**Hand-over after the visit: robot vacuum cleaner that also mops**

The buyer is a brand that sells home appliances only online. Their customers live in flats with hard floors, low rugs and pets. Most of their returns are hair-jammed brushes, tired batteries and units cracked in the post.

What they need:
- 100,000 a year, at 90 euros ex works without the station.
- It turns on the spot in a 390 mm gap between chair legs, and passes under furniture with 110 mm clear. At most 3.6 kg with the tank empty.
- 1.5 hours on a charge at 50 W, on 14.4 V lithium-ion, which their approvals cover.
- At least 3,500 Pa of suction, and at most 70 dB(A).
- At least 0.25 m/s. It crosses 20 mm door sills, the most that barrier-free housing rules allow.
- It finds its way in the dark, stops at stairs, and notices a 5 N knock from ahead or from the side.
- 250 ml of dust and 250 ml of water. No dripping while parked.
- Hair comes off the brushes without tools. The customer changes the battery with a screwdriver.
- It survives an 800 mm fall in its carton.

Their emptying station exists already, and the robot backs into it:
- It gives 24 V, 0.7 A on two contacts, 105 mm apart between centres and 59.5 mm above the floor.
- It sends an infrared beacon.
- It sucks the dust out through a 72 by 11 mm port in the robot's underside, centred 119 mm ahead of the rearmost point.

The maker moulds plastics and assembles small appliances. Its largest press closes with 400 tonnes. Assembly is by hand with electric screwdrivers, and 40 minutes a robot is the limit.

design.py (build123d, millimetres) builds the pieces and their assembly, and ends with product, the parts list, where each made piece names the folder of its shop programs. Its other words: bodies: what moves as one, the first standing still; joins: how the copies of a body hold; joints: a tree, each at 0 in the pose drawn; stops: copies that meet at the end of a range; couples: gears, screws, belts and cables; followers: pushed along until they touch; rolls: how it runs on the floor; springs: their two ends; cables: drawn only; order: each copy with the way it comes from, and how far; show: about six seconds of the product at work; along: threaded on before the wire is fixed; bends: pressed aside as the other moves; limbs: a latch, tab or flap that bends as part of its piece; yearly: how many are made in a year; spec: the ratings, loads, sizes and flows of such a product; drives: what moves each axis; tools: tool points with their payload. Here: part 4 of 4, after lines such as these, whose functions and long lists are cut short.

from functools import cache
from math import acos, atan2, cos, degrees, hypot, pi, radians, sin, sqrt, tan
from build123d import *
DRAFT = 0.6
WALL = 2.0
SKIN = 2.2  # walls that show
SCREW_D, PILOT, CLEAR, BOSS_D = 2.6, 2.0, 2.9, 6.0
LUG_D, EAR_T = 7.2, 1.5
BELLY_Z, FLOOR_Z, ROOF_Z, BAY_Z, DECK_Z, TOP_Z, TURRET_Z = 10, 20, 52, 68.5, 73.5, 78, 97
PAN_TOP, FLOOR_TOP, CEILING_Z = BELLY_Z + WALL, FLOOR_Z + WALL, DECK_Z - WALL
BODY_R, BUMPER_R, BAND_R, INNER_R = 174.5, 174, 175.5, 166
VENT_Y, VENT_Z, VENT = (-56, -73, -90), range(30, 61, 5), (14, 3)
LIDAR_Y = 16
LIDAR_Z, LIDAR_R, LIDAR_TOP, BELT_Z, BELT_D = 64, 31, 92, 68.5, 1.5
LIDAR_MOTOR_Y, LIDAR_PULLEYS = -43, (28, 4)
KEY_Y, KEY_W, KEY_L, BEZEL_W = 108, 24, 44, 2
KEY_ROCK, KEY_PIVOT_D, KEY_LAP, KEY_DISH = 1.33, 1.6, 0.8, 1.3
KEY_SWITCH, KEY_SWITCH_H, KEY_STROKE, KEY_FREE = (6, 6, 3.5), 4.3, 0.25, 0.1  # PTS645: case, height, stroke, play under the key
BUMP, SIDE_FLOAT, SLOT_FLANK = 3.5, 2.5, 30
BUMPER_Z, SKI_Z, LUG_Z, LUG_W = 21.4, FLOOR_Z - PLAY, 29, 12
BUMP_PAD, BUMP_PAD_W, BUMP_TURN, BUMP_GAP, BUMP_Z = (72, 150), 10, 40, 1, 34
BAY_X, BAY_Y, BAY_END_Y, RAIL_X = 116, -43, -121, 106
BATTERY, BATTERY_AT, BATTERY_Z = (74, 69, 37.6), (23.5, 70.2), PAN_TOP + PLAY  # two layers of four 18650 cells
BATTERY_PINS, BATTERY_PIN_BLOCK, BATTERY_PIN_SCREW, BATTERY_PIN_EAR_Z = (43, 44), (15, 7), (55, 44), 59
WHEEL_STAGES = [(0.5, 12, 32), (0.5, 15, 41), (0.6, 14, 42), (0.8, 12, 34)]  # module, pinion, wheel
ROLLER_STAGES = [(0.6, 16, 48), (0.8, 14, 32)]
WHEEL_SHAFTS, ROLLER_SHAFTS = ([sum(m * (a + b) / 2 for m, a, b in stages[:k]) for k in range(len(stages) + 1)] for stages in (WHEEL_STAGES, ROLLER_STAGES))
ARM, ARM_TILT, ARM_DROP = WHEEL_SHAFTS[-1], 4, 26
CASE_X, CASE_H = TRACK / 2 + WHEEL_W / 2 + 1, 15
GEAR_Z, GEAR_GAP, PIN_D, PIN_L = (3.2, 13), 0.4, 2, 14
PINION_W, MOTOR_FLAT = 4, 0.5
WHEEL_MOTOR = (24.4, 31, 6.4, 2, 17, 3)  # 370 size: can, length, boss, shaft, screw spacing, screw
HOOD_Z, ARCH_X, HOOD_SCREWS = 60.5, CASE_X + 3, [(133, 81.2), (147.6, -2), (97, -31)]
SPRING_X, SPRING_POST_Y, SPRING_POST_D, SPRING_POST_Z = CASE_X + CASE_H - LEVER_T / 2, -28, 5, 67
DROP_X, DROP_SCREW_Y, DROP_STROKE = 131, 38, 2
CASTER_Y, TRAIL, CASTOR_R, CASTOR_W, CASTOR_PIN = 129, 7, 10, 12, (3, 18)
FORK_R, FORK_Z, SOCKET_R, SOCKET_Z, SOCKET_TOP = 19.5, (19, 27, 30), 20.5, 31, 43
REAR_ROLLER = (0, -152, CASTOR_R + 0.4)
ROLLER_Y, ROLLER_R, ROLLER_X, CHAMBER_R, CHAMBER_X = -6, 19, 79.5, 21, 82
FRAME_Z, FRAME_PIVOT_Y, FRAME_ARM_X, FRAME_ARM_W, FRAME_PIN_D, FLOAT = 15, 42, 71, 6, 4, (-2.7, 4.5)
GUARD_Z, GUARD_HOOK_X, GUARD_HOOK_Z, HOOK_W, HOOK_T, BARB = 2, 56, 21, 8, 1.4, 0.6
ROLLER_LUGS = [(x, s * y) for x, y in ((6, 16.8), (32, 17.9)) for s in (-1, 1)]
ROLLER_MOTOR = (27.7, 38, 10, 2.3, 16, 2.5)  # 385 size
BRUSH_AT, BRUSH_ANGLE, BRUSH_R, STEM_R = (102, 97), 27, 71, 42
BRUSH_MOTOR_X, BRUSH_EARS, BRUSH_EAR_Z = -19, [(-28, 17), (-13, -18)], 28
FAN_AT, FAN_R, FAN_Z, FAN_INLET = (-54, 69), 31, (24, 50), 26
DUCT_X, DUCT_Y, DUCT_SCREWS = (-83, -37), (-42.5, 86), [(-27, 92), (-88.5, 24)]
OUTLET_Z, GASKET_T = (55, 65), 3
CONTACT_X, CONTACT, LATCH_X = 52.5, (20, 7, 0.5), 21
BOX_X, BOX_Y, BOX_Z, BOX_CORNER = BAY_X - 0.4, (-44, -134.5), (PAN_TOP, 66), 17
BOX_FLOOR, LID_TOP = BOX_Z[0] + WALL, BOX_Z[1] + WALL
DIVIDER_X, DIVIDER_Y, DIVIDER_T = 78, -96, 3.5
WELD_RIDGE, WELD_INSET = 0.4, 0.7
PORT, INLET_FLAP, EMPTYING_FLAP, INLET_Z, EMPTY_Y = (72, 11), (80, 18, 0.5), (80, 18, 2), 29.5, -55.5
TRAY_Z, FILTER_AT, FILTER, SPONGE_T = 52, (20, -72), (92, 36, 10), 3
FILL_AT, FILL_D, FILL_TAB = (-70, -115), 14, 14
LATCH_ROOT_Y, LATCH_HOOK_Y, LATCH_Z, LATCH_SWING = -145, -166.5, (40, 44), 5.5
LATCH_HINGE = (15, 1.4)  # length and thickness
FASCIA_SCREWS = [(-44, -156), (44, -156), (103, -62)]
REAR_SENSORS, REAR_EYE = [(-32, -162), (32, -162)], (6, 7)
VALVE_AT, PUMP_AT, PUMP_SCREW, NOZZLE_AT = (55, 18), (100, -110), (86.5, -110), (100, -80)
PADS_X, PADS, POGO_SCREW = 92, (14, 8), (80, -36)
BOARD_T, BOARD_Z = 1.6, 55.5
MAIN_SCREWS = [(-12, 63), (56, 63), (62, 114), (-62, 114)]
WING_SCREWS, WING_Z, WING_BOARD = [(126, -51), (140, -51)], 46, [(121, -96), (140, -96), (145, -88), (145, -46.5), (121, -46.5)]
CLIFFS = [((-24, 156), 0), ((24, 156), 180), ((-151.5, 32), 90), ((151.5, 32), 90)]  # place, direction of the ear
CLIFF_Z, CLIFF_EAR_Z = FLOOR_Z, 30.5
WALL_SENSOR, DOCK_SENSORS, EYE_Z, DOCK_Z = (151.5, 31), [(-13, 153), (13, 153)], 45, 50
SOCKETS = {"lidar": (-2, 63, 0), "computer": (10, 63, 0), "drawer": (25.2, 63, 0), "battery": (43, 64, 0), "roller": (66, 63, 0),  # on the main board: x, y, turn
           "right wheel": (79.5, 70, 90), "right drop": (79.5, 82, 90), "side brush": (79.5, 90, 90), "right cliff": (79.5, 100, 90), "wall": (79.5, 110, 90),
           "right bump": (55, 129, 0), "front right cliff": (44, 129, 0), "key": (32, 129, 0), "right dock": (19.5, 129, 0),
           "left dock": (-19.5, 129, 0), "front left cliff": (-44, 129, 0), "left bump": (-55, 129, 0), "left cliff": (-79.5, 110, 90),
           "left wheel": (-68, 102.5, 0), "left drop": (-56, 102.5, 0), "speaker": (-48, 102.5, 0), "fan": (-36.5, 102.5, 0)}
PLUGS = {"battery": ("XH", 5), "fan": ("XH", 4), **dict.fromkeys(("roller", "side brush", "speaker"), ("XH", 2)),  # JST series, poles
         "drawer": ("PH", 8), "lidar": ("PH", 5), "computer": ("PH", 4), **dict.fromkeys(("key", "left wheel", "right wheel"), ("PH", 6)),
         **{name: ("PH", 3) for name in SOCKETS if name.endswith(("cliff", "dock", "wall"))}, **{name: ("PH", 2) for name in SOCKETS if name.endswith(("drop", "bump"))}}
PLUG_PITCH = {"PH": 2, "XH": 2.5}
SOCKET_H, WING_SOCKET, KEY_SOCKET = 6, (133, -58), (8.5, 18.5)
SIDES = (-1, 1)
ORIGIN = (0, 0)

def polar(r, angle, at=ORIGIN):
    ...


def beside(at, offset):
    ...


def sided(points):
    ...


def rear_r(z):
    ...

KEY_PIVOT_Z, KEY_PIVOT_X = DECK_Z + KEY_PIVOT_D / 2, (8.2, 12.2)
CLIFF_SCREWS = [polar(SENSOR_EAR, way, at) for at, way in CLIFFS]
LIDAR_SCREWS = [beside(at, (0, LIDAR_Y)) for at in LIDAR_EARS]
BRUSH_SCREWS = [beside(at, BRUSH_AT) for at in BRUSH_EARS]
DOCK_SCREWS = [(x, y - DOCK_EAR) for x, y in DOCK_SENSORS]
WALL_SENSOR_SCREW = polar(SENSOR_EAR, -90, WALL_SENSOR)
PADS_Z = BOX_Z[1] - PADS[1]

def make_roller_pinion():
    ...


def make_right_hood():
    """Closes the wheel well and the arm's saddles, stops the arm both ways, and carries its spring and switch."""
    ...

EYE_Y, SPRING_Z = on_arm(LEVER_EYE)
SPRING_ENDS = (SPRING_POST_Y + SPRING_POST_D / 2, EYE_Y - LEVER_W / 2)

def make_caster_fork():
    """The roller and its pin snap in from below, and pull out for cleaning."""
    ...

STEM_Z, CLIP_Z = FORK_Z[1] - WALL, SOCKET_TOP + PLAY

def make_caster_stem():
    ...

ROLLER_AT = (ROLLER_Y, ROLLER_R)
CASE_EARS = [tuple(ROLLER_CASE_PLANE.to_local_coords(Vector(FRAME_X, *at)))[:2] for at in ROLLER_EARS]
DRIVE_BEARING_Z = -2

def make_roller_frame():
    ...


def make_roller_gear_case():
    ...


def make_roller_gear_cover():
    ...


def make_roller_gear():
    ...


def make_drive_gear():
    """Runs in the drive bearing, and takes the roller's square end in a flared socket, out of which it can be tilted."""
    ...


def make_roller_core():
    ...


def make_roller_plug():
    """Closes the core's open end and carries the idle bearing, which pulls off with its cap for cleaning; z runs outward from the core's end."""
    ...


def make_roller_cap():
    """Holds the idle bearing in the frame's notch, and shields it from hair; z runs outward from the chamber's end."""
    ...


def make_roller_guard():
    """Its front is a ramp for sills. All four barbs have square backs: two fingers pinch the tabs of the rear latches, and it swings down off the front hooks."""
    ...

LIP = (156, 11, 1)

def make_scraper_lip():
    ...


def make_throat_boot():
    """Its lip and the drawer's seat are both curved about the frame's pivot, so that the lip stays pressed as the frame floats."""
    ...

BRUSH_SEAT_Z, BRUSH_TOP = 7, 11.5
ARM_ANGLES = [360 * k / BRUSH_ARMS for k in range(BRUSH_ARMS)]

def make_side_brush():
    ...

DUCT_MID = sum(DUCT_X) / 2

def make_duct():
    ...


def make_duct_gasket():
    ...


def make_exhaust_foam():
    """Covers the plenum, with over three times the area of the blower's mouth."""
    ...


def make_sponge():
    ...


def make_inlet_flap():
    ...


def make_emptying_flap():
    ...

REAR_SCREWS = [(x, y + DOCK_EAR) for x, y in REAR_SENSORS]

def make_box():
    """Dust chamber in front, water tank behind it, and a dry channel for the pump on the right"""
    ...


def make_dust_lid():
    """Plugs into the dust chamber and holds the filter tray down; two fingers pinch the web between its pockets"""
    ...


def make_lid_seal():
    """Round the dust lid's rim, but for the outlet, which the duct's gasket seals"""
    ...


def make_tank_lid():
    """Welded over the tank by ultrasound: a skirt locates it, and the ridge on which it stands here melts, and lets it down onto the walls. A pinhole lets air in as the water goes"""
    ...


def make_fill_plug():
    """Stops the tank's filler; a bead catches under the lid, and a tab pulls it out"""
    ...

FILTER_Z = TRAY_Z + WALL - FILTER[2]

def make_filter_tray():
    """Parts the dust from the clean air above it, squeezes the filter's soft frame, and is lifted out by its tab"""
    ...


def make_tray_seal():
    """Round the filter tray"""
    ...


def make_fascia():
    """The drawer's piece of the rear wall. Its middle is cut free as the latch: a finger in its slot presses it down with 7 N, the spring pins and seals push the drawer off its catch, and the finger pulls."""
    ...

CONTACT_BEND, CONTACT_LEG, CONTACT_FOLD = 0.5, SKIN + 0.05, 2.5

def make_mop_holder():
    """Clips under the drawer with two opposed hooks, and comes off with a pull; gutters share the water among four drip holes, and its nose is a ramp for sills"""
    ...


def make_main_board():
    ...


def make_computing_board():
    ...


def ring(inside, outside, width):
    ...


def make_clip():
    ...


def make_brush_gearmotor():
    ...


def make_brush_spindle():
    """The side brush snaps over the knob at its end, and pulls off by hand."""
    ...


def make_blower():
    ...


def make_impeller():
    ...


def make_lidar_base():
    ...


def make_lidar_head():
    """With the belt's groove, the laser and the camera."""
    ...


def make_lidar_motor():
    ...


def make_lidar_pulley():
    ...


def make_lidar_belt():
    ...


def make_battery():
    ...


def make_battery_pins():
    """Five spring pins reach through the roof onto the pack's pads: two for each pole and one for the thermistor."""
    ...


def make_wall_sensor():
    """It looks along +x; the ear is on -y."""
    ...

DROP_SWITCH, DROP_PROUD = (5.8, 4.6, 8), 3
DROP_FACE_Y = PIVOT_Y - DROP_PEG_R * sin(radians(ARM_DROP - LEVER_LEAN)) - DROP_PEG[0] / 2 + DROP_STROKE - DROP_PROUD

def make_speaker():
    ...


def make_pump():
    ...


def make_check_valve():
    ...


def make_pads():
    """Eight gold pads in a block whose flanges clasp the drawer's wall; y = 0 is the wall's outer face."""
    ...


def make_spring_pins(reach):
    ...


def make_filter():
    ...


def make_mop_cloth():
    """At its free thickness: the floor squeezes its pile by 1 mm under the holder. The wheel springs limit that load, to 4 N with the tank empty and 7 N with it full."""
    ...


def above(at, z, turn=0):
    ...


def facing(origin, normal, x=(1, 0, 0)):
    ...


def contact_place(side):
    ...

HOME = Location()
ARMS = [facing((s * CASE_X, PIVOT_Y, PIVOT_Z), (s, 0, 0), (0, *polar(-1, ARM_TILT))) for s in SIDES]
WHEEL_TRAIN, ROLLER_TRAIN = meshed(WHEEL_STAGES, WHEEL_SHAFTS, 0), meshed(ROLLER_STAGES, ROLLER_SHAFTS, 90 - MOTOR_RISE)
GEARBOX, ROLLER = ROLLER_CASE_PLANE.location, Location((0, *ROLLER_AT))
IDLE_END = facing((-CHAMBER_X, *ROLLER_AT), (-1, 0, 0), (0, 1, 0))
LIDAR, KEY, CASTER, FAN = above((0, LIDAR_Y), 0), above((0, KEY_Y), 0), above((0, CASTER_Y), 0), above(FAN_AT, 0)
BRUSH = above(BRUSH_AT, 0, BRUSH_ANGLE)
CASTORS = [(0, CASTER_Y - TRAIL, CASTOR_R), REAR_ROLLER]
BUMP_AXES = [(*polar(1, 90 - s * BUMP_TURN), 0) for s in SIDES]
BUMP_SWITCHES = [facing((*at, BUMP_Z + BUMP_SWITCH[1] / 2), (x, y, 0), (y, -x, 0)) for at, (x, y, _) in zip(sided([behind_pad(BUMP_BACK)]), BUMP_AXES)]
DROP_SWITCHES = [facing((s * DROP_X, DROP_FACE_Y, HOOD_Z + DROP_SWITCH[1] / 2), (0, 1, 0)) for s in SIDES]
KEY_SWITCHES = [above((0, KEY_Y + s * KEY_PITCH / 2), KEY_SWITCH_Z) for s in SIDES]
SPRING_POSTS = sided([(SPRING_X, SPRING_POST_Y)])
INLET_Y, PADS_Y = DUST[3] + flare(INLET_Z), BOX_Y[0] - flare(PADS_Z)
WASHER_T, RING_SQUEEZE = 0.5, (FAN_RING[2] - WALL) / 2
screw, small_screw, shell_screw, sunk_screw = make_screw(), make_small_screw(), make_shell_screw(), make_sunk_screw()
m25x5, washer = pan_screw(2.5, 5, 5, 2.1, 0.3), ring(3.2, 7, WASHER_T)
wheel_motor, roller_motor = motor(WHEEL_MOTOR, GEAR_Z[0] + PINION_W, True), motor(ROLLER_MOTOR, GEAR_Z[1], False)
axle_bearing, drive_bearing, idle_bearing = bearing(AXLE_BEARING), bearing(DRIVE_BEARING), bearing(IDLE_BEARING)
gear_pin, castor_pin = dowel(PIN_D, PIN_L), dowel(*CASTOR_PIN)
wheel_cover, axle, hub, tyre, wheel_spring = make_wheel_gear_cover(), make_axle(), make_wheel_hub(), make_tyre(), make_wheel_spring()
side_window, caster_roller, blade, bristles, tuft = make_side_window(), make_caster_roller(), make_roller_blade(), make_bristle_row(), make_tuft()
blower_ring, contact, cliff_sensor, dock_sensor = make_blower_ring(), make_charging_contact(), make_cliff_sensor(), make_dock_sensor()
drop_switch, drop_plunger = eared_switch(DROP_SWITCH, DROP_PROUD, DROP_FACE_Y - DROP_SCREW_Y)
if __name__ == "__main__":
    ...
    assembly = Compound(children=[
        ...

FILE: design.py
        HOME * make_right_hood(),  # Right hood-1
        *[above(at, ROOF_Z + WALL) * screw for at in sided(HOOD_SCREWS)],  # Hood screw
        *[facing((s * SPRING_X, SPRING_ENDS[0], SPRING_Z), (0, 1, 0)) * wheel_spring for s in SIDES],  # Wheel spring
        *[above(at, SPRING_POST_Z) * washer for at in SPRING_POSTS],  # Spring washer
        *[above(at, SPRING_POST_Z + WASHER_T) * screw for at in SPRING_POSTS],  # Spring screw
        *[place * drop_switch for place in DROP_SWITCHES],  # Drop switch
        *[place * drop_plunger for place in DROP_SWITCHES],  # Drop plunger
        *[above(at, HOOD_Z + EAR_T) * screw for at in sided([(DROP_X, DROP_SCREW_Y)])],  # Drop switch screw

        CASTER * make_caster_fork(),  # Caster fork-1
        CASTER * make_caster_stem(),  # Caster stem-1
        above((0, CASTER_Y), FORK_Z[2]) * ring(5.3, 10, 1),  # Caster washer-1
        above((0, CASTER_Y), CLIP_Z) * make_clip(),  # Caster clip-1
        *[Location(at, (0, 90, 0)) * caster_roller for at in CASTORS],  # Caster roller
        *[Location((-CASTOR_PIN[1] / 2, y, z), (0, 90, 0)) * castor_pin for _, y, z in CASTORS],  # Caster pin

        HOME * make_roller_frame(),  # Roller frame-1
        HOME * make_throat_boot(),  # Throat boot-1
        HOME * make_roller_guard(),  # Roller guard-1
        above((0, ROLLER_Y - 9 - LIP[1] / 2), GUARD_Z - LIP[2]) * make_scraper_lip(),  # Scraper lip-1
        GEARBOX * make_roller_gear_case(),  # Roller gear case-1
        GEARBOX * make_roller_gear_cover(),  # Roller gear cover-1
        *[GEARBOX * above(at, CASE_H + WALL) * sunk_screw for at in ROLLER_LUGS],  # Roller gear screw
        *[GEARBOX * above(at, WALL) * screw for at in CASE_EARS],  # Roller case screw
        GEARBOX * roller_motor[0],  # Roller motor-1
        GEARBOX * roller_motor[1],  # Roller rotor-1
        *[GEARBOX * above((0, s * ROLLER_MOTOR[4] / 2), WALL) * m25x5 for s in SIDES],  # Roller motor screw
        GEARBOX * ROLLER_TRAIN[0] * above(ORIGIN, GEAR_Z[1] - PINION_W) * make_roller_pinion(),  # Roller pinion-1
        GEARBOX * ROLLER_TRAIN[1] * make_roller_gear(),  # Roller gear-1
        GEARBOX * above((ROLLER_SHAFTS[1], 0), 1) * gear_pin,  # Gear pin-7
        GEARBOX * ROLLER_TRAIN[2] * make_drive_gear(),  # Drive gear-1
        GEARBOX * ROLLER_TRAIN[2] * above(ORIGIN, DRIVE_BEARING_Z) * drive_bearing[0],  # Drive bearing inner-1
        GEARBOX * ROLLER_TRAIN[2] * above(ORIGIN, DRIVE_BEARING_Z) * drive_bearing[1],  # Drive bearing outer-1
        ROLLER * make_roller_core(),  # Roller core-1

        *[ROLLER * Rotation(a, 0, 0) * blade for a in (90, 270)],  # Roller blade
        *[ROLLER * Rotation(a, 0, 0) * bristles for a in (0, 180)],  # Bristle row
        IDLE_END * above(ORIGIN, ROLLER_X - WALL - CHAMBER_X) * make_roller_plug(),  # Roller plug-1
        IDLE_END * idle_bearing[0],  # Idle bearing inner-1
        IDLE_END * idle_bearing[1],  # Idle bearing outer-1
        IDLE_END * make_roller_cap(),  # Roller cap-1

        above(BRUSH_AT, 0) * make_brush_gearmotor(),  # Brush gearmotor-1
        *[above(at, BRUSH_EAR_Z + EAR_T) * screw for at in BRUSH_SCREWS],  # Gearmotor screw
        BRUSH * make_brush_spindle(),  # Brush spindle-1
        BRUSH * make_side_brush(),  # Side brush-1
        *[BRUSH * Rotation(0, 0, a) * tuft for a in ARM_ANGLES],  # Tuft

        FAN * make_blower(),  # Blower-1
        FAN * make_impeller(),  # Impeller-1
        *[above(FAN_AT, z - RING_SQUEEZE) * blower_ring for z in (FLOOR_TOP, FAN_Z[1])],  # Blower ring
        above(ORIGIN, FAN_Z[1]) * make_exhaust_foam(),  # Exhaust foam-1
        HOME * make_duct(),  # Duct-1
        facing((DUCT_MID, DUCT_Y[0] + 0.1, sum(OUTLET_Z) / 2), (0, -1, 0)) * make_duct_gasket(),  # Duct gasket-1
        *[above(at, ROOF_Z + WALL) * screw for at in DUCT_SCREWS],  # Duct screw

        LIDAR * make_lidar_base(),  # Lidar base-1
        LIDAR * make_lidar_head(),  # Lidar head-1
        LIDAR * above((0, LIDAR_MOTOR_Y), 0) * make_lidar_motor(),  # Lidar motor-1
        LIDAR * above((0, LIDAR_MOTOR_Y), 0) * make_lidar_pulley(),  # Lidar pulley-1
        LIDAR * make_lidar_belt(),  # Lidar belt-1
        *[above(at, LIDAR_Z + WALL) * screw for at in LIDAR_SCREWS],  # Lidar screw

        above(BATTERY_AT, BATTERY_Z) * make_battery(),  # Battery-1
        above(BATTERY_PINS, 0) * make_battery_pins(),  # Battery contacts-1
        above(BATTERY_PIN_SCREW, BATTERY_PIN_EAR_Z + EAR_T) * screw,  # Battery contact screw-1
        above(ORIGIN, BOARD_Z) * make_main_board(),  # Main board-1
        *[above(at, BOARD_Z + BOARD_T) * small_screw for at in MAIN_SCREWS],  # Main board screw
        above(ORIGIN, WING_Z) * make_computing_board(),  # Computing board-1
        *[above(at, WING_Z + BOARD_T) * screw for at in WING_SCREWS],  # Computing board screw
        above(ORIGIN, WING_Z) * make_speaker(),  # Speaker-1
        *[above((-x, y), WING_Z + EAR_T) * screw for x, y in WING_SCREWS],  # Speaker screw
        *[above(at, CLIFF_Z, way) * cliff_sensor for at, way in CLIFFS],  # Cliff sensor
        above(WALL_SENSOR, EYE_Z) * make_wall_sensor(),  # Wall sensor-1
        *[above(at, DOCK_Z, turn) * dock_sensor for places, turn in ((DOCK_SENSORS, 0), (REAR_SENSORS, 180)) for at in places],  # Dock receiver
        *[above(at, z + EAR_T) * screw for places, z in ((CLIFF_SCREWS, CLIFF_EAR_Z), ([WALL_SENSOR_SCREW], EYE_Z), (DOCK_SCREWS + REAR_SCREWS, DOCK_Z)) for at in places],  # Sensor screw
        above((PADS_X, BAY_Y), PADS_Z) * make_spring_pins(BAY_Y - PADS_Y - 0.8),  # Spring pins-1
        above(POGO_SCREW, PADS_Z + EAR_T) * screw,  # Spring pin screw-1

        HOME * make_box(),  # Box-1
        HOME * make_dust_lid(),  # Dust lid-1
        HOME * make_lid_seal(),  # Lid seal-1
        above(ORIGIN, WELD_RIDGE) * make_tank_lid(),  # Tank lid-1
        above(FILL_AT, BOX_Z[1] + WELD_RIDGE) * make_fill_plug(),  # Fill plug-1
        HOME * make_filter_tray(),  # Filter tray-1
        HOME * make_tray_seal(),  # Tray seal-1
        above(FILTER_AT, FILTER_Z - SPONGE_T) * make_sponge(),  # Sponge-1
        above(FILTER_AT, FILTER_Z) * make_filter(),  # Filter-1
        facing((0, INLET_Y, INLET_Z), (0, *polar(1, 180 - DRAFT))) * make_inlet_flap(),  # Inlet flap-1
        Location((0, EMPTY_Y, BOX_Z[0]), (0, 180, 0)) * make_emptying_flap(),  # Emptying flap-1
        HOME * make_fascia(),  # Fascia-1
        *[above(at, LID_TOP) * sunk_screw for at in FASCIA_SCREWS],  # Fascia screw
        *[contact_place(s) * contact for s in SIDES],  # Charging contact
        above((PADS_X, PADS_Y), PADS_Z) * make_pads(),  # Contact pads-1
        above(PUMP_AT, BOX_FLOOR) * make_pump(),  # Pump-1
        above(PUMP_SCREW, BOX_FLOOR + 8 + EAR_T) * screw,  # Pump screw-1
        facing((VALVE_AT[0], BOX_Y[1], VALVE_AT[1]), (0, -1, 0)) * make_check_valve(),  # Check valve-1
        HOME * make_mop_holder(),  # Mop holder-1
        HOME * make_mop_cloth(),  # Mop cloth-1
    ])


# The product

UP, DOWN, FRONT, REAR, LEFT, RIGHT = (0, 0, 1), (0, 0, -1), (0, 1, 0), (0, -1, 0), (-1, 0, 0), (1, 0, 0)
BLACK, GLOSS, GREY, WHITE, SMOKE = "#2b2b2d plastic", "#161618 plastic", "#55575a plastic", "#ece9df plastic", "#4a4d55 plastic"
ACETAL, NYLON = "acetal (POM)", "PA6-GF30"


def named(name, *numbers):
    return [f"{name}-{n}" for n in numbers or [1]]


def every(name, count, batch=1):
    """That many copies; batch 2 gives the next so many."""
    return named(name, *range(count * (batch - 1) + 1, count * batch + 1))


def ones(*names):
    return [f"{name}-1" for name in names]


def put(copies, way=UP, travel=40):
    return {"put": [copies] if isinstance(copies, str) else copies, "from": way, "travel": travel}


def first(*copies):
    return {"put": list(copies)}


def hinge(name, on, at, axis, **more):
    return {"name": name, "type": "hinge", "on": on, "moves": name, "at": tuple(at), "axis": axis, **more}


def slide(name, on, at, axis, travel, **more):
    return {"name": name, "type": "slide", "on": on, "moves": name, "at": tuple(at), "axis": axis, "range": [0, travel], **more}


def tapped(d, pitch, start, end):
    return {"male": False, "d": d, "pitch": pitch, "from": start, "to": end}


def motor_threads(size):
    return [tapped(size[5], {3: 0.5, 2.5: 0.45}[size[5]], (0, s * size[4] / 2, 0), (0, s * size[4] / 2, -3.5)) for s in SIDES]


MADE = {
    ("PC-ABS", BLACK): ["Top cover"], ("PC-ABS", GLOSS): ["Upper shell", "Bumper", "Fascia"], ("PC", GLOSS): ["Key", "Front window", "Side window"], ("ABS", "chrome"): ["Key bezel"],
    ("ABS", GLOSS): ["Turret cover"], ("ABS", SMOKE): ["Box", "Dust lid", "Tank lid"], ("ABS", "#e2601c plastic"): ["Roller core"],
    ("ABS", BLACK): ["Chassis", "Bottom cover", "Battery hatch", "Bumper strip", "Roller frame", "Roller guard", "Duct", "Mop holder"],
    ("ABS", GREY): ["Filter tray", "Roller plug", "Roller cap"],
    (NYLON, GREY): ["Left gear case", "Right gear case", "Wheel gear cover", "Roller gear case", "Roller gear cover", "Wheel hub"], (NYLON, BLACK): ["Left hood", "Right hood"],
    (ACETAL, WHITE): ["First gear", "Third gear", "Roller gear"], ("PA6", WHITE): ["Wheel pinion", "Second gear", "Axle gear", "Drive gear"], (ACETAL, BLACK): ["Caster fork", "Caster roller"],
    ("TPE", "#3a3a3c rubber"): ["Tyre", "Tray seal", "Lid seal"], ("TPU", "#38383a plastic"): ["Side brush"], ("silicone", "grey rubber"): ["Throat boot", "Fill plug"], ("rubber EPDM", "#e2601c rubber"): ["Roller blade"],
    ("rubber EPDM", "black rubber"): ["Inlet flap", "Emptying flap", "Scraper lip"], ("foam", "#303030 foam"): ["Blower ring", "Duct gasket", "Exhaust foam", "Sponge"],
    ("aluminium 5052-H32", "#77787c aluminium"): ["Cap disc"], ("stainless spring steel 301", "stainless steel"): ["Leaf spring"], ("brass C260", "nickel"): ["Charging contact"],
    ("brass C360", "brass"): ["Roller pinion"], ("stainless steel 303", "stainless steel"): ["Axle"], ("stainless steel 304", "stainless steel"): ["Caster stem"],
    ("spring steel", "steel"): ["Wheel spring"], ("FR4", "green"): ["Main board", "Computing board", "Key board"],
}
STANDARD = {
    "TAPPING 2.6x8": ["Cover screw", "Leaf screw", "Bumper switch screw", "Hood screw", "Spring screw", "Drop switch screw", "Roller case screw", "Gearmotor screw", "Duct screw", "Lidar screw",
                      "Computing board screw", "Speaker screw", "Sensor screw", "Spring pin screw", "Battery contact screw", "Pump screw"],
    "TAPPING 2.2x6": ["Key board screw", "Main board screw"], "TAPPING 2.9x9.5": ["Shell screw"],
    "ISO7045 M3x5 with locking patch": ["Wheel motor screw"], "ISO7045 M3x6 with locking patch": ["Wheel screw"], "ISO7045 M2.5x5 with locking patch": ["Roller motor screw"],
    "ISO7089 M3": ["Wheel washer", "Spring washer"], "ISO7089 M5": ["Caster washer"], "DIN6799 3.2": ["Caster clip"], "ISO2338 2x14": ["Gear pin"],
    "BEARING 686": ["Axle bearing inner", "Axle bearing outer"], "BEARING 6801": ["Drive bearing inner", "Drive bearing outer"], "BEARING 684": ["Idle bearing inner", "Idle bearing outer"],
}
UNITS = {
    "brushed DC motor, 370 size, 12 V, 19 mN m/A, 0.3 A rated, 1.2 A stall, with Hall encoder": {"Wheel motor": ("steel", "zinc steel", 42), "Wheel rotor": ("steel", "steel", 17)},
    "brushed DC motor, 385 size, 12 V 12 W": {"Roller motor": ("steel", "zinc steel", 55), "Roller rotor": ("steel", "steel", 25)},
    "geared DC motor 12 V 1.5 W, 35:1, with snap spindle": {"Brush gearmotor": ("steel", GREY, 58), "Brush spindle": (ACETAL, WHITE, 4)},
    "brushless fan motor 14.4 V 35 W 4000 Pa, with volute and driver": {"Blower": ("PBT-GF30", BLACK, 135), "Impeller": ("PBT-GF30", WHITE, 25)},
    "360 degree laser scanner 5 V 1.5 W, class 1, with motor and belt": {"Lidar base": ("ABS", BLACK, 75), "Lidar head": ("ABS", GLOSS, 68), "Lidar motor": ("steel", "zinc steel", 20),
                                                                        "Lidar pulley": ("brass", "brass", 2), "Lidar belt": ("rubber", "black rubber", 0.5)},
    "plunger detector switch 30 V 0.1 A, contact at 1 of 3.5 mm stroke": {"Bumper switch": ("PA6", BLACK, 1), "Bumper plunger": (ACETAL, WHITE, 0.1)},
    "plunger detector switch 30 V 0.1 A, contact at 1 of 3 mm stroke": {"Drop switch": ("PA6", BLACK, 1), "Drop plunger": (ACETAL, WHITE, 0.1)},
    "tactile switch PTS645, 6 x 6 x 4.3, 1.6 N, 0.25 mm stroke": {"Key switch": ("PA6", BLACK, 0.2), "Key plunger": ("PA6", WHITE, 0.02)},
    "lithium-ion battery pack 14.4 V 6400 mAh, 4S2P, with protection board, thermistor, contact pads and key groove": {"Battery": ("steel", "#2f62b8 plastic", 400)},
    "infrared cliff sensor module 3.3 V": {"Cliff sensor": ("PC", GLOSS, 3)}, "infrared wall sensor module 3.3 V": {"Wall sensor": ("PC", GLOSS, 3)}, "infrared receiver module 38 kHz 3.3 V": {"Dock receiver": ("PC", GLOSS, 1.5)},
    "box speaker 8 ohm 1 W": {"Speaker": ("ABS", BLACK, 12)}, "micro diaphragm water pump 5 V 0.5 W": {"Pump": ("PA6", WHITE, 20)}, "check valve with 3 mm barb, opens at 2 kPa": {"Check valve": ("ABS", WHITE, 0.4)},
    "spring pin connector, 8 poles, 2 A": {"Spring pins": ("PA6", BLACK, 2)}, "contact pad block, 8 poles, 2 A": {"Contact pads": ("PA6", BLACK, 1.5)},
    "spring pin battery connector, 5 poles, 4 A": {"Battery contacts": ("PA6", BLACK, 3)}, "knurled pin 3 x 18": {"Caster pin": ("stainless steel 304", "stainless steel", 1)},
    "pleated HEPA filter 92 x 36 x 10": {"Filter": ("felt", WHITE, 9)}, "microfibre mop pad, 5 mm pile, on self-adhesive hook-and-loop tape": {"Mop cloth": ("fabric", "#4aa3dc fabric", 22)},
    "nylon bristle tuft": {"Tuft": ("PA6", "#77787a plastic", 0.3)}, "nylon strip brush 150 x 9": {"Bristle row": ("PA6", GLOSS, 2)},
    "countersunk thread-forming screw 2.6 x 8": {name: ("steel", "blackened steel", 0.3) for name in ("Turret screw", "Belly screw", "Strip screw", "Wheel gear screw", "Roller gear screw", "Fascia screw")},
}
EXTRAS = {
    "Wheel motor": {"threads": motor_threads(WHEEL_MOTOR)}, "Roller motor": {"threads": motor_threads(ROLLER_MOTOR)},
    **{name: {"threads": [{"male": True, "d": SCREW_D, "pitch": -1.1, "from": (0, 0, -1.3), "to": (0, 0, -8)}]} for name in UNITS["countersunk thread-forming screw 2.6 x 8"]},
    "Leaf spring": {"flexible": True}, "Charging contact": {"set": True},
}
pieces = {name: {"folder": name.lower().replace(" ", "_"), "material": material, "finish": finish} for (material, finish), names in MADE.items() for name in names}
pieces |= {name: {"bought": size} for size, names in STANDARD.items() for name in names}
pieces |= {name: {"bought": unit, "material": material, "finish": finish, "grams": grams} for unit, parts in UNITS.items() for name, (material, finish, grams) in parts.items()}
pieces = {name: piece | EXTRAS.get(name, {}) for name, piece in pieces.items()}

bodies = {
    "chassis": ["Chassis-1"],
    "bumper": ones("Bumper", "Front window", "Bumper strip") + every("Side window", 2) + every("Strip screw", 4),
    "key": ["Key-1"],
    "caster": ones("Caster fork", "Caster stem", "Caster pin", "Caster washer", "Caster clip"), "caster roller": ["Caster roller-1"], "rear roller": ["Caster roller-2"],
    "roller frame": ones("Roller frame", "Throat boot", "Roller guard", "Scraper lip", "Roller gear case", "Roller gear cover", "Roller motor", "Drive bearing outer", "Idle bearing outer", "Roller cap")
    + every("Roller gear screw", 4) + every("Roller case screw", 2) + every("Roller motor screw", 2) + ["Gear pin-7"],
    "roller": ones("Roller core", "Roller plug", "Drive gear", "Drive bearing inner", "Idle bearing inner") + every("Roller blade", 2) + every("Bristle row", 2),
    "roller gear": ["Roller gear-1"], "roller rotor": ones("Roller rotor", "Roller pinion"),
    "side brush": ones("Side brush", "Brush spindle") + every("Tuft", 3),
    "fan": ["Impeller-1"], "lidar": ["Lidar head-1"], "lidar rotor": ["Lidar pulley-1"],
    "drawer": ones("Box", "Tank lid", "Fill plug", "Filter tray", "Tray seal", "Sponge", "Filter", "Fascia", "Contact pads", "Pump", "Pump screw", "Check valve", "Mop holder", "Mop cloth")
    + ones("Inlet flap", "Emptying flap") + every("Fascia screw", 3) + every("Charging contact", 2) + ["Caster pin-2"] + named("Dock receiver", 3, 4) + named("Sensor screw", 8, 9),
    "dust lid": ones("Dust lid", "Lid seal"),
}
joints = [
    slide("bumper", "chassis", (0, BUMPER_R, LUG_Z), REAR, BUMP),  # it also floats sideways and turns in its V slots, which works the switch on the side of the knock
    hinge("key", "chassis", (0, KEY_Y, KEY_PIVOT_Z), LEFT, range=[-KEY_ROCK, KEY_ROCK], holds_by="hand"),
    hinge("caster", "chassis", (0, CASTER_Y, SOCKET_Z), UP),
    hinge("caster roller", "caster", CASTORS[0], LEFT),
    hinge("roller frame", "chassis", (0, FRAME_PIVOT_Y, FRAME_Z), LEFT, range=FLOAT, lifted=True, holds_by="load"),
    hinge("roller", "roller frame", (0, *ROLLER_AT), LEFT),
    hinge("roller gear", "roller frame", (GEARBOX * ROLLER_TRAIN[1]).position, LEFT),
    hinge("roller rotor", "roller frame", GEARBOX.position, LEFT),
    hinge("side brush", "chassis", (*BRUSH_AT, BRUSH_TOP), UP),
    hinge("fan", "chassis", (*FAN_AT, FAN_Z[0]), UP),
    hinge("lidar", "chassis", (0, LIDAR_Y, BELT_Z), UP),
    hinge("lidar rotor", "chassis", (0, LIDAR_Y + LIDAR_MOTOR_Y, BELT_Z), UP),
    slide("drawer", "chassis", (0, BOX_Y[0], BOX_Z[0]), REAR, 135, comes_out=True, after={"latch": LATCH_SWING}, holds_by=ones("Fascia", "Upper shell")),
    hinge("rear roller", "drawer", REAR_ROLLER, LEFT),
    slide("dust lid", "drawer", (0, FILTER_AT[1], LID_TOP), UP, 20, comes_out=True, after={"latch": LATCH_SWING, "drawer": 135}, holds_by=ones("Lid seal", "Box")),
]
joins = [
    [*ones("Cap disc", "Turret cover"), "glue"], [*ones("Front window", "Bumper"), "glue"], *[[window, "Bumper-1", "glue"] for window in every("Side window", 2)],
    *[[key_switch, "Key board-1", "solder"] for key_switch in every("Key switch", 2)],
    [*ones("Caster stem", "Caster fork"), "press"], [*ones("Caster pin", "Caster fork"), "snap"], ["Caster pin-2", "Box-1", "press"],
    [*ones("Roller guard", "Roller frame"), "snap"], [*ones("Scraper lip", "Roller guard"), "glue"], [*ones("Side brush", "Brush spindle"), "snap"],
    ["Gear pin-7", "Roller gear case-1", "press"], [*ones("Roller pinion", "Roller rotor"), "press"], [*ones("Drive bearing outer", "Roller gear case"), "press"], [*ones("Drive bearing inner", "Drive gear"), "press"],
    [*ones("Idle bearing outer", "Roller cap"), "glue"], [*ones("Idle bearing inner", "Roller plug"), "press"], [*ones("Roller plug", "Roller core"), "weld"],
    *[[strip, "Roller core-1", "glue"] for strip in every("Roller blade", 2) + every("Bristle row", 2)], *[["Side brush-1", bunch, "overmould"] for bunch in every("Tuft", 3)],
    *[[foam, "Blower-1", "glue"] for foam in every("Blower ring", 2)], [*ones("Exhaust foam", "Chassis"), "glue"], [*ones("Duct gasket", "Duct"), "glue"],
    [*ones("Tank lid", "Box"), "weld"], [*ones("Check valve", "Box"), "glue"], [*ones("Lid seal", "Dust lid"), "overmould"],
    [*ones("Tray seal", "Filter tray"), "overmould"], [*ones("Mop holder", "Box"), "snap"],
    [*ones("Filter tray", "Box"), "rests"],  # its seal grips the wall, and the lid's ribs hold it down
    *[[*ones(*soft), "press"] for soft in (("Throat boot", "Roller frame"), ("Fill plug", "Tank lid"), ("Filter", "Filter tray"))],  # soft, and pushed home by hand
    *[[flap, "Box-1", "glue"] for flap in ones("Inlet flap", "Emptying flap")],  # along one edge only
    *[[strip, "Fascia-1", "stake"] for strip in every("Charging contact", 2)],
    [*ones("Mop cloth", "Mop holder"), "glue"],  # the hook tape is stuck on, and the cloth peels off it for washing
]
couples = [
    {"follows": "roller gear", "drive": "roller", "ratio": -ROLLER_STAGES[1][2] / ROLLER_STAGES[1][1], "between": ones("Roller gear", "Drive gear")},
    {"follows": "roller rotor", "drive": "roller gear", "ratio": -ROLLER_STAGES[0][2] / ROLLER_STAGES[0][1], "between": ones("Roller pinion", "Roller gear")},
    {"follows": "lidar rotor", "drive": "lidar", "between": ones("Lidar pulley", "Lidar head"), "belt": "Lidar belt-1"},
]
drives = [
    {"joint": "roller", "by": ones("Roller motor", "Roller rotor"), "rated": 0.06, "peak": 0.15, "speed": 7500},
    {"joint": "side brush", "by": ones("Brush gearmotor", "Brush spindle"), "rated": 0.04, "peak": 0.12, "speed": 1080},
    {"joint": "lidar", "by": ones("Lidar motor", "Lidar pulley"), "rated": 0.004, "peak": 0.012, "speed": 1980},
    {"joint": "fan", "by": ones("Blower", "Impeller"), "rated": 0.013, "peak": 0.018, "speed": 120000},
]
stops = [
    {"joint": "bumper", "at": 0, "between": ones("Bumper", "Chassis")}, {"joint": "bumper", "at": BUMP, "between": ones("Bumper", "Chassis")},
    {"joint": "roller frame", "at": FLOAT[0], "between": ones("Roller frame", "Bottom cover")}, {"joint": "roller frame", "at": FLOAT[1], "between": ones("Roller frame", "Chassis")},
    *[{"joint": "key", "at": s * KEY_ROCK, "between": ["Key-1", f"Key plunger-{n}"]} for n, s in enumerate(SIDES, 1)],  # the plunger bottoms in its switch
    {"joint": "latch", "at": LATCH_SWING, "between": ["latch", "Box-1"]},
]
followers, springs, wheel_modules = [], [], []

for n, (side, s, arm_place) in enumerate(zip(("left", "right"), SIDES, ARMS), 1):
    case, hood, outward, inward = f"{side.title()} gear case-1", f"{side.title()} hood-1", (s, 0, 0), (-s, 0, 0)
    train = [f"{side} {shaft}" for shaft in ("rotor", "first gear", "second gear", "third gear", "wheel")]
    gears = [f"{gear}-{n}" for gear in ("Wheel pinion", "First gear", "Second gear", "Third gear", "Axle gear")]
    inner, outer = every("Axle bearing inner", 2, n), every("Axle bearing outer", 2, n)
    bodies |= {
        f"{side} arm": [case, f"Wheel gear cover-{n}", f"Wheel motor-{n}", *every("Wheel gear screw", 6, n), *every("Wheel motor screw", 2, n), *every("Gear pin", 3, n), *outer],
        **{shaft: [gear] for shaft, gear in zip(train, gears)},
        f"{side} drop switch": [f"Drop plunger-{n}"], f"{side} bumper switch": [f"Bumper plunger-{n}"], ("dock switch", "power switch")[n - 1]: [f"Key plunger-{n}"],
    }
    bodies[train[0]].append(f"Wheel rotor-{n}")
    bodies[train[-1]] += [f"{name}-{n}" for name in ("Axle", "Wheel hub", "Tyre", "Wheel washer", "Wheel screw")] + inner
    joints += [
        hinge(f"{side} arm", "chassis", arm_place.position, RIGHT, range=[0, ARM_DROP], lifted=True),
        *[hinge(shaft, f"{side} arm", (arm_place * place).position, LEFT) for shaft, place in zip(train, WHEEL_TRAIN)],
        slide(f"{side} drop switch", "chassis", DROP_SWITCHES[n - 1].position, REAR, DROP_STROKE),
        slide(f"{side} bumper switch", "chassis", BUMP_SWITCHES[n - 1].position, tuple(-v for v in BUMP_AXES[n - 1]), round(BUMP * cos(radians(BUMP_TURN)) - BUMP_GAP, 2)),
        slide(("dock switch", "power switch")[n - 1], "chassis", KEY_SWITCHES[n - 1].position, DOWN, KEY_STROKE),
    ]
    couples += [{"follows": train[k], "drive": train[k + 1], "ratio": -large / small, "between": gears[k:k + 2]} for k, (_, small, large) in reversed(list(enumerate(WHEEL_STAGES)))]
    followers += [{"joint": f"{side} drop switch", "between": [f"Drop plunger-{n}", case], "toward": -1}, {"joint": f"{side} bumper switch", "between": [f"Bumper plunger-{n}", "Bumper-1"], "toward": -1},
                  {"joint": ("dock switch", "power switch")[n - 1], "between": [f"Key plunger-{n}", "Key-1"], "toward": -1}]
    stops += [{"joint": f"{side} arm", "at": at, "between": [case, hood]} for at in (0, ARM_DROP)]
    springs.append({"copy": f"Wheel spring-{n}", "from": ["chassis", (s * SPRING_X, SPRING_ENDS[0], SPRING_Z)], "to": [f"{side} arm", (s * SPRING_X, SPRING_ENDS[1], SPRING_Z)]})
    # 62:1 at 72% gives 0.2 N m at 0.29 A, and 0.75 N m at the bridge's limit of 0.94 A
    drives.append({"joint": train[-1], "by": [f"Wheel motor-{n}", f"Wheel rotor-{n}"], "rated": 0.2, "peak": 0.75, "speed": 505})
    joins += [*[[part, case, "press"] for part in outer + every("Gear pin", 3, n)], [gears[0], f"Wheel rotor-{n}", "press"], [gears[-1], f"Axle-{n}", "press"], [f"Tyre-{n}", f"Wheel hub-{n}", "overmould"]]
    wheel_modules += [
        {"group": f"{side} wheel", "steps": [first(f"Wheel hub-{n}"), put(f"Tyre-{n}", outward)]},
        {"group": f"{side} module", "steps": [
            first(case), put([inner[0], outer[0]], outward), put([inner[1], outer[1]], inward), put([f"Wheel motor-{n}", f"Wheel rotor-{n}"], inward, 50), put(every("Wheel motor screw", 2, n), outward),
            put(gears[0], outward), put(every("Gear pin", 3, n), outward), put([gears[1], gears[3]], outward), put(f"Axle-{n}", outward), put(gears[2], outward), put(gears[4], outward),
            put(f"Wheel gear cover-{n}", outward), put(every("Wheel gear screw", 6, n), outward), put(f"@{side} wheel", inward), put(f"Wheel washer-{n}", inward), put(f"Wheel screw-{n}", inward)]},
    ]

# Tyres, seals and the side brush are moulded over their inserts
order = [
    *wheel_modules,
    {"group": "caster wheel", "steps": [first("Caster roller-1"), put("Caster pin-1", RIGHT)]},
    {"group": "caster", "steps": [first("Caster fork-1"), put("Caster stem-1", DOWN), put("@caster wheel", DOWN), put("Caster washer-1")]},
    {"group": "roller cap", "steps": [first("Roller cap-1"), put(ones("Idle bearing inner", "Idle bearing outer"), RIGHT)]},
    {"group": "roller", "steps": [first("Roller core-1"), put("Bristle row-1"), put("Bristle row-2", DOWN), put("Roller blade-1", REAR), put("Roller blade-2", FRONT), put("Roller plug-1", LEFT),
                                  put("@roller cap", LEFT)]},
    {"group": "roller drive", "steps": [first("Roller gear case-1"), put(ones("Drive bearing inner", "Drive bearing outer"), RIGHT), put(ones("Roller motor", "Roller rotor"), LEFT), put(every("Roller motor screw", 2), RIGHT),
                                        put("Roller pinion-1", RIGHT), put("Gear pin-7", RIGHT), put("Drive gear-1", RIGHT), put("Roller gear-1", RIGHT), put("Roller gear cover-1", RIGHT), put(every("Roller gear screw", 4), RIGHT)]},
    {"group": "roller module", "steps": [first("Roller frame-1"), put("Throat boot-1", REAR), put("@roller", DOWN), put("@roller drive", RIGHT, 60), put(every("Roller case screw", 2), RIGHT),
                                         put("Roller guard-1", DOWN), put("Scraper lip-1", DOWN)]},
    {"group": "side brush", "steps": [first(*every("Tuft", 3)), put("Side brush-1")]},
    {"group": "bumper", "steps": [first("Bumper-1"), put("Front window-1", REAR), put("Side window-1", LEFT), put("Side window-2", RIGHT)]},
    {"group": "lidar", "steps": [first(*ones("Lidar base", "Lidar head", "Lidar motor", "Lidar pulley", "Lidar belt"))]},
    {"group": "key board", "steps": [first("Key board-1"), *[put([f"Key switch-{n}", f"Key plunger-{n}"]) for n in (1, 2)]]},
    {"group": "top", "steps": [first("Upper shell-1"), put("Turret cover-1"), put(every("Turret screw", 4)), put("Cap disc-1"), put("Key-1"), put("Key bezel-1"), put("Top cover-1"),
                               put(every("Cover screw", 6), DOWN, 60), put("@key board", DOWN, 60), put(every("Key board screw", 2), DOWN, 60)]},
    {"group": "fascia", "steps": [first("Fascia-1"), *[put(strip, tuple(Plane(contact_place(s)).z_dir)) for strip, s in zip(every("Charging contact", 2), SIDES)]]},
    {"group": "tray", "steps": [first("Filter tray-1"), put("Tray seal-1")]},
    {"group": "lid", "steps": [first("Dust lid-1"), put("Lid seal-1", DOWN)]},
    {"group": "drawer", "steps": [first("Box-1"), put("Caster roller-2", DOWN), put("Caster pin-2", RIGHT, 130), put("Inlet flap-1", UP, 60), put("Emptying flap-1", DOWN), {"put": ["Check valve-1"], "path": [(0, -5, 0), (0, 0, 60)]},
                                  put("Pump-1", UP, 60), put("Pump screw-1", UP, 60), put(named("Dock receiver", 3, 4)), put(named("Sensor screw", 8, 9)),
                                  put("Contact pads-1"), put("Tank lid-1"), put("Fill plug-1"), put("@fascia", UP, 60), put(every("Fascia screw", 3)), put("@tray"), put("Sponge-1"), put("Filter-1"), put("@lid"),
                                  put("Mop holder-1", DOWN), put("Mop cloth-1", DOWN)]},
    first("Chassis-1"),
    put("@left module", UP, 80), put("@right module", UP, 80), put(ones("Left hood", "Right hood")), put(every("Hood screw", 6)),
    put(every("Wheel spring", 2)), put(every("Spring washer", 2)), put(every("Spring screw", 2)), *[put([f"Drop switch-{n}", f"Drop plunger-{n}"]) for n in (1, 2)], put(every("Drop switch screw", 2)),
    put("@caster", DOWN, 50), put("Caster clip-1", LEFT, 12),
    put(every("Cliff sensor", 4), UP, 60), put(every("Sensor screw", 4), UP, 60), put(["Wall sensor-1", *every("Dock receiver", 2)]), put(named("Sensor screw", 5, 6, 7)),
    put(ones("Brush gearmotor", "Brush spindle"), UP, 70), put(every("Gearmotor screw", 2), UP, 60),
    put("Blower ring-1", UP, 60), put(ones("Blower", "Impeller"), UP, 60), put("Exhaust foam-1", UP, 60), put("Blower ring-2"), put("Duct-1"), put(every("Duct screw", 2)), put("Duct gasket-1", REAR),
    put(ones("Speaker", "Computing board", "Spring pins", "Battery contacts")), put([*every("Speaker screw", 2), *every("Computing board screw", 2), *ones("Spring pin screw", "Battery contact screw")]),
    *[put([f"Bumper switch-{n}", f"Bumper plunger-{n}"]) for n in (1, 2)], put(every("Bumper switch screw", 2)),
    {"put": ["Leaf spring-1"], "path": [(0, 0, 3), (0, 30, 0)]}, put("Leaf screw-1"),
    put("@lidar"), put(every("Lidar screw", 3)), put("Main board-1"), put(every("Main board screw", 4)),
    put("@roller module", DOWN, 70), put("Bottom cover-1", DOWN), put(every("Belly screw", 8), DOWN),
    {"put": ["@bumper"], "path": [(0, 0, 2.4), (0, 190, 0)]}, put("Bumper strip-1", DOWN), put(every("Strip screw", 4), DOWN),
    put("@top", UP, 80), put(every("Shell screw", 10), DOWN, 70),
    put("@side brush", DOWN),
    put("Battery-1", DOWN, 60), put("Battery hatch-1", DOWN), put(named("Belly screw", 9, 10, 11, 12), DOWN),
    put("@drawer", REAR, 140),
]


SIGNAL, POWER = ("#d8d8d0 plastic", "black plastic"), ("red plastic", "black plastic")
SOCKET_TOP_Z = BOARD_Z + BOARD_T + SOCKET_H


def run(d, finish, stations, leaves, arrives):
    """A cable through (body, point) stations."""
    points = [Vector(point) for _, point in stations]
    ways = [leaves, *[tuple((b - a).normalized() + (c - b).normalized()) for a, b, c in zip(points, points[1:], points[2:])], arrives]
    return {"d": d, "finish": finish, "through": [[body, point, way] for (body, point), way in zip(stations, ways)]}


def pair(d, finishes, stations, leaves, ends, spread=2):
    """Feed and return side by side, from terminals that far apart to the two ends; a lead's plug and its further cores are left out"""
    points = [Vector(point) for _, point in stations] + [(Vector(ends[0]) + Vector(ends[1])) / 2]
    across = [(b - a).cross(Vector(UP)).normalized() for a, b in zip([points[0], *points], points[1:])]
    gaps = [spread] + [d + 0.3] * len(stations)
    hand = 1 if across[-1].dot(Vector(ends[1]) - Vector(ends[0])) > 0 else -1
    cores = [[(body, tuple(round(v, 2) for v in point + way * (s * hand * gap / 2))) for (body, _), point, way, gap in zip(stations, points, across, gaps)] for s in SIDES]
    return [run(d, finish, [*core, (core[-1][0], end)], leaves, DOWN) for core, finish, end in zip(cores, finishes, ends)]


def lead(socket, points, leaves=UP, body="chassis", d=1, finishes=SIGNAL, pins=(1, 2), spread=2):
    """From a unit to two pins of its keyed socket on the main board."""
    (x, y, turn), (series, poles) = SOCKETS[socket], PLUGS[socket]
    ends = [(*polar((pin - (poles + 1) / 2) * PLUG_PITCH[series], turn, (x, y)), SOCKET_TOP_Z) for pin in pins]
    return pair(d, finishes, [(body, points[0]), *[("chassis", point) for point in points[1:]]], leaves, ends, spread)


def in_drawer(points, leaves, arrives, d=1.2, finish="red plastic"):
    return run(d, finish, [("drawer", point) for point in points], leaves, arrives)


def left(points):
    return [(-x, y, z) for x, y, z in points]


CLIFF_WAY = [(151.5, 30, 35), (152, 37, 40.5), (151, 52, 44), (148.5, 62, 57), (144.2, 72.5, 63), (136, 81.5, 64), (120, 82, 64)]
DROP_WAY = [(DROP_X - DROP_SWITCH[0] / 2, DROP_FACE_Y - 4, 63), (114, 50, 63.5), (101, 60, 65)]
FRONT_WAYS = {"front {} cliff": [(26, 155.5, 35), (29, 152.5, 41), (38.5, 147.5, 50), (44, 138, 63), (44, 133.5, 67.6)], "{} bump": [(66.5, 143.5, 41), (65, 141, 54), (61.5, 136.5, 64), (58.5, 132.5, 67.6)],
              "{} dock": [(13, 153, 58), (15, 149, 65), (18.5, 136, 68)]}
DRAWER_WAY = [(86, -25, 63), (60, -19, 60), (39, -8, 58), (33.6, 6, 57), (33, 28, 57), (31.5, 44, 59)]
PADS_WAY = [(PADS_X - 1.5, -49, 62), (PADS_X, -90, 58), (PADS_X - 2, -128, 58)]
CONTACT_TABS = [tuple(round(v, 2) for v in (contact_place(s) * Location((0, (CONTACT[1] + CONTACT_FOLD) / 2, -CONTACT_LEG - CONTACT[2]))).position) for s in SIDES]
BEACON_WAYS = [[(PADS_X - 4, -49, 64.5), (85, -90, 63.5), (85, -130, 63.5), (77, -139, 63.5), (0, -138.5, 63), (-25, -143, 63.5), (-31.5, -156, 63.5)],
               [(PADS_X + 1, -49, 64.5), (89, -90, 63.5), (89, -130, 63.5), (78, -143, 63.8), (44, -146, 63.8), (33, -156, 63.5)]]
BATTERY_CORES = ("red plastic", "red plastic", SIGNAL[0], "black plastic", "black plastic")

# Supply rails
#   VBAT 14.4 V, 3.5 A at full suction, 4.6 A with every drive at its rating, 7.5 A for an instant: the battery, by its spring contacts, the "battery" lead, a 6.3 A slow fuse and a reverse-protection FET.
#   DOCK 24 V, 0.7 A: the two rear contacts, by the pads, the spring pins and the "drawer" lead, a 1.1 A resettable fuse, a surge clamp and a blocking diode.
#     A BQ24650 charges VBAT from it without the controller: 0.08 A into a flat or cut-off pack, then 0.8 A up to 16.8 V, while the cells' thermistor allows.
#   VSYS, 0.5 A: the dock, or VBAT behind a FET that the power key turns on and the controller holds; each by a diode. Switched off, the robot draws 30 uA.
#   VMOT 14.4 V, 4.1 A: VBAT behind a FET that the controller holds on. The key, the watchdog, or a dropped wheel with no floor under the cliff sensors makes it let go, which stops wheels, brushes and fan. The 12 V motors get it in pulses.
#   +5V, 1.2 A: step-down converter on VSYS; lidar, pump, audio, computing board. +3V3, 0.2 A: regulator; controller, gyroscope, encoders, sensors, key board.
# Loads and inputs, each on the lead of its socket's name
#   wheel motors: a DRV8871 bridge each, which limits them to 0.94 A; their encoders: timer inputs. Roller, 2 A peak, and side brush, 0.4 A: low-side FETs, each with a shunt that reveals a jam.
#   fan, 2.4 A: its own driver on VMOT, with PWM and tacho lines. Lidar motor and pump: low-side FETs on +5V. Lidar data: serial line to the controller, and on to the computing board.
#   cliff and wall sensors: analogue inputs. Dock receivers, bumper, drop and key switches: digital inputs; the rear receivers and the pump by the "drawer" lead. Speaker: bridge amplifier.
cables = [
    *[run(1.3, finish, [("chassis", (BATTERY_PINS[0] + k * PLUG_PITCH["XH"], y, z)) for y, z in ((BATTERY_PINS[1], BATTERY_PIN_EAR_Z + EAR_T), (53, 69), (SOCKETS["battery"][1], SOCKET_TOP_Z))], UP, DOWN)
      for k, finish in enumerate(BATTERY_CORES, -2)],
    *lead("right wheel", [(89, 68.4, 44), (91, 66, 54), (89, 69, 63), (84.3, 69.5, 67.8)], body="right arm"),
    *lead("left wheel", [(-89, 68.4, 44), (-90, 70, 56), (-86, 88, 65), (-74, 98, 68)], body="left arm"),
    *lead("right drop", [*DROP_WAY, (86, 78, 68)], LEFT),
    *lead("left drop", [*left(DROP_WAY), (-90, 87, 67), (-74, 93, 69), (-61, 98, 68.5)], RIGHT),
    *lead("side brush", [(91, 97, 51), (90, 95, 62), (85, 92, 67.8)], finishes=POWER, pins=(2, 1), spread=6),
    *lead("roller", [(42.5, 12.8, 58), (39.5, 19, 62), (46, 32, 65), (60, 39, 66.5), (65, 54, 68.5)], LEFT, "roller frame", 1.4, POWER, (2, 1), 5),
    *lead("fan", [(-37, 91, 50), (-37, 92, 63), (-39, 97.3, 67.8)], d=1.4, finishes=POWER, spread=3),
    *lead("lidar", [(14, 46, 61.5), (11.5, 52, 63.5), (3, 59, 68.3)], FRONT, pins=(3, 4)),
    *lead("right cliff", [*CLIFF_WAY, (100, 92, 66), (85, 99, 68)]),
    *lead("left cliff", [*left(CLIFF_WAY), (-100, 91, 64), (-85, 96, 65), (-80.5, 103.5, 68.3)]),
    *lead("wall", [(*WALL_SENSOR, 56), (150.5, 42, 64), (147.5, 62, 66), (143.9, 72.5, 66), (135, 82, 67), (118, 84, 67.5), (100, 101, 68), (85, 109, 68)]),
    *[core for socket, way in FRONT_WAYS.items() for side, points in (("left", left(way)), ("right", way)) for core in lead(socket.format(side), points)],
    # the key's lead lies in a loop, so that the top can be lifted to unplug it
    *lead("key", [(12, KEY_Y + KEY_SOCKET[1] - 2, 69), (19, 118, 69), (21, 80, 69), (28, 72, 69), (35, 80, 69), (33, 120, 68.5)], RIGHT, d=0.6, spread=1),
    *lead("drawer", [(PADS_X - 3, -35.5, 60.5), *DRAWER_WAY, (25, 53, 62), (20, 59.5, 66.8)], FRONT, finishes=POWER, spread=3),
    *lead("drawer", [(PADS_X + 3, -35.5, 60.5), *[(x + 0.5, y, z + 2.5) for x, y, z in DRAWER_WAY], (27.5, 54, 63.5), (24, 60, 68)], FRONT, pins=(3, 4), spread=3),
    *lead("drawer", [(PADS_X, -35.5, 63.5), *[(x + 1, y, z + 4.2) for x, y, z in DRAWER_WAY], (33.5, 54, 64), (31.5, 60, 68)], FRONT, d=0.8, pins=(7, 8), spread=3),
    *lead("computer", [(*beside(WING_SOCKET, (-2, 0)), WING_Z + BOARD_T + SOCKET_H), (131, -51, 63), (122, -36, 65), (104, -27, 64), (62, -24, 56), (39, -9, 54.5), (33.6, 6, 54.2), (32.5, 28, 54.2), (22, 49, 58), (11.5, 59, 67.8)]),
    *lead("speaker", [(-125, -58, 47.5), (-126, -52, 61), (-121.5, -37, 65), (-104, -28, 64), (-94, -10, 60), (-95, 24, 59), (-94, 60, 59), (-88, 89, 63), (-62, 93, 64), (-52, 98, 68)], finishes=POWER),
    in_drawer([*PADS_WAY, (72, -144, 60), (55, -151, 63), CONTACT_TABS[1]], REAR, REAR),
    in_drawer([(x - 3, y, z - 2) for x, y, z in PADS_WAY] + [(70, -140, 56), (0, -140, 56), (-42, -141, 58), (-51, -151, 63), CONTACT_TABS[0]], REAR, REAR, finish="black plastic"),
    *pair(1, POWER, [("drawer", point) for point in ((PADS_X + 3, -49, 62), (99, -90, 62), (PUMP_AT[0], -104, 61.5))], REAR, [(PUMP_AT[0] + s * 3, PUMP_AT[1], BOX_FLOOR + 42) for s in SIDES], 3),
    *[core for way, (x, y) in zip(BEACON_WAYS, REAR_SENSORS) for core in pair(0.8, SIGNAL, [("drawer", point) for point in way], REAR, [(x + s, y, DOCK_Z + 8) for s in SIDES])],
    in_drawer([(VALVE_AT[0], BOX_Y[1] - 9, VALVE_AT[1]), (66, -153.5, 19.5), (84, -145, 19.5), (PUMP_AT[0], PUMP_AT[1] - 14, VALVE_AT[1])], REAR, FRONT, 4, "clear"),
    in_drawer([(PUMP_AT[0], PUMP_AT[1] + 14, BOX_FLOOR + 18), (PUMP_AT[0], -85, 28.5), (*NOZZLE_AT, BOX_FLOOR + 5)], FRONT, DOWN, 4, "clear"),
]

FLAP_LIMB = {"box": [[-41, -10, -1], [41, PORT[1] / 2, 3]]}
product = {
    "name": "Robot vacuum cleaner",
    "yearly": 100000,
    "pieces": pieces, "bodies": bodies, "joins": joins, "joints": joints, "stops": stops, "couples": couples, "followers": followers, "springs": springs, "drives": drives, "cables": cables, "order": order,
    "limbs": [
        {"name": "latch", "of": "Fascia-1", "box": [[-LATCH_X, -180, LATCH_Z[1] - 1], [LATCH_X, LATCH_ROOT_Y, DECK_Z]], "at": [0, LATCH_ROOT_Y, BOX_Z[1] + LATCH_HINGE[1] / 2], "axis": RIGHT, "range": [0, LATCH_SWING]},
        {"name": "inlet flap", "of": "Inlet flap-1", **FLAP_LIMB, "at": [0, INLET_Y - INLET_FLAP[2] / 2, INLET_Z + PORT[1] / 2], "axis": LEFT, "range": [0, 60]},
        {"name": "emptying flap", "of": "Emptying flap-1", **FLAP_LIMB, "at": [0, EMPTY_Y + PORT[1] / 2, BOX_Z[0] - EMPTYING_FLAP[2] / 2], "axis": RIGHT, "range": [0, 35]},
    ],
    "bends": [ones("Leaf spring", "Bumper"), ones("Throat boot", "Box")],
    "rolls": {"along": FRONT, "wheels": [["left wheel", "Tyre-1"], ["right wheel", "Tyre-2"], ["caster roller", "Caster roller-1"]]},
    "tools": [{"on": "Box-1", "at": [0, DIVIDER_Y, INLET_Z], "payload_kg": 0.45}],
    "show": [
        {"move": {"key": KEY_ROCK}, "seconds": 0.3},
        {"move": {"key": 0, "lidar": 360, "fan": 720, "inlet flap": 50}, "seconds": 0.7},
        {"move": {"roll": 400, "lidar": 1800, "side brush": 1080, "roller": 2160, "fan": 3600}, "seconds": 2.6, "steady": True},
        {"move": {"bumper": BUMP, "lidar": 1980, "side brush": 1200, "roller": 2400, "fan": 3960}, "seconds": 0.4, "steady": True},
        {"move": {"bumper": 0, "caster": 180, "roll": 150, "lidar": 2880, "side brush": 1800, "roller": 3600, "fan": 6120}, "seconds": 2, "steady": True},
    ],
    "spec": {"grams": 3240, "size": [350, 350, 97], "volts": 14.4, "watts": 50, "run_hours": 1.5,
             "flows": [{"of": "air", "in": [0, ROLLER_Y - CHAMBER_R + 1, 8], "out": [-round(sqrt((rear_r(VENT_Z[4]) - SKIN) ** 2 - VENT_Y[1] ** 2), 1), VENT_Y[1], VENT_Z[4]], "open": {"inlet flap": 60}}]},
}
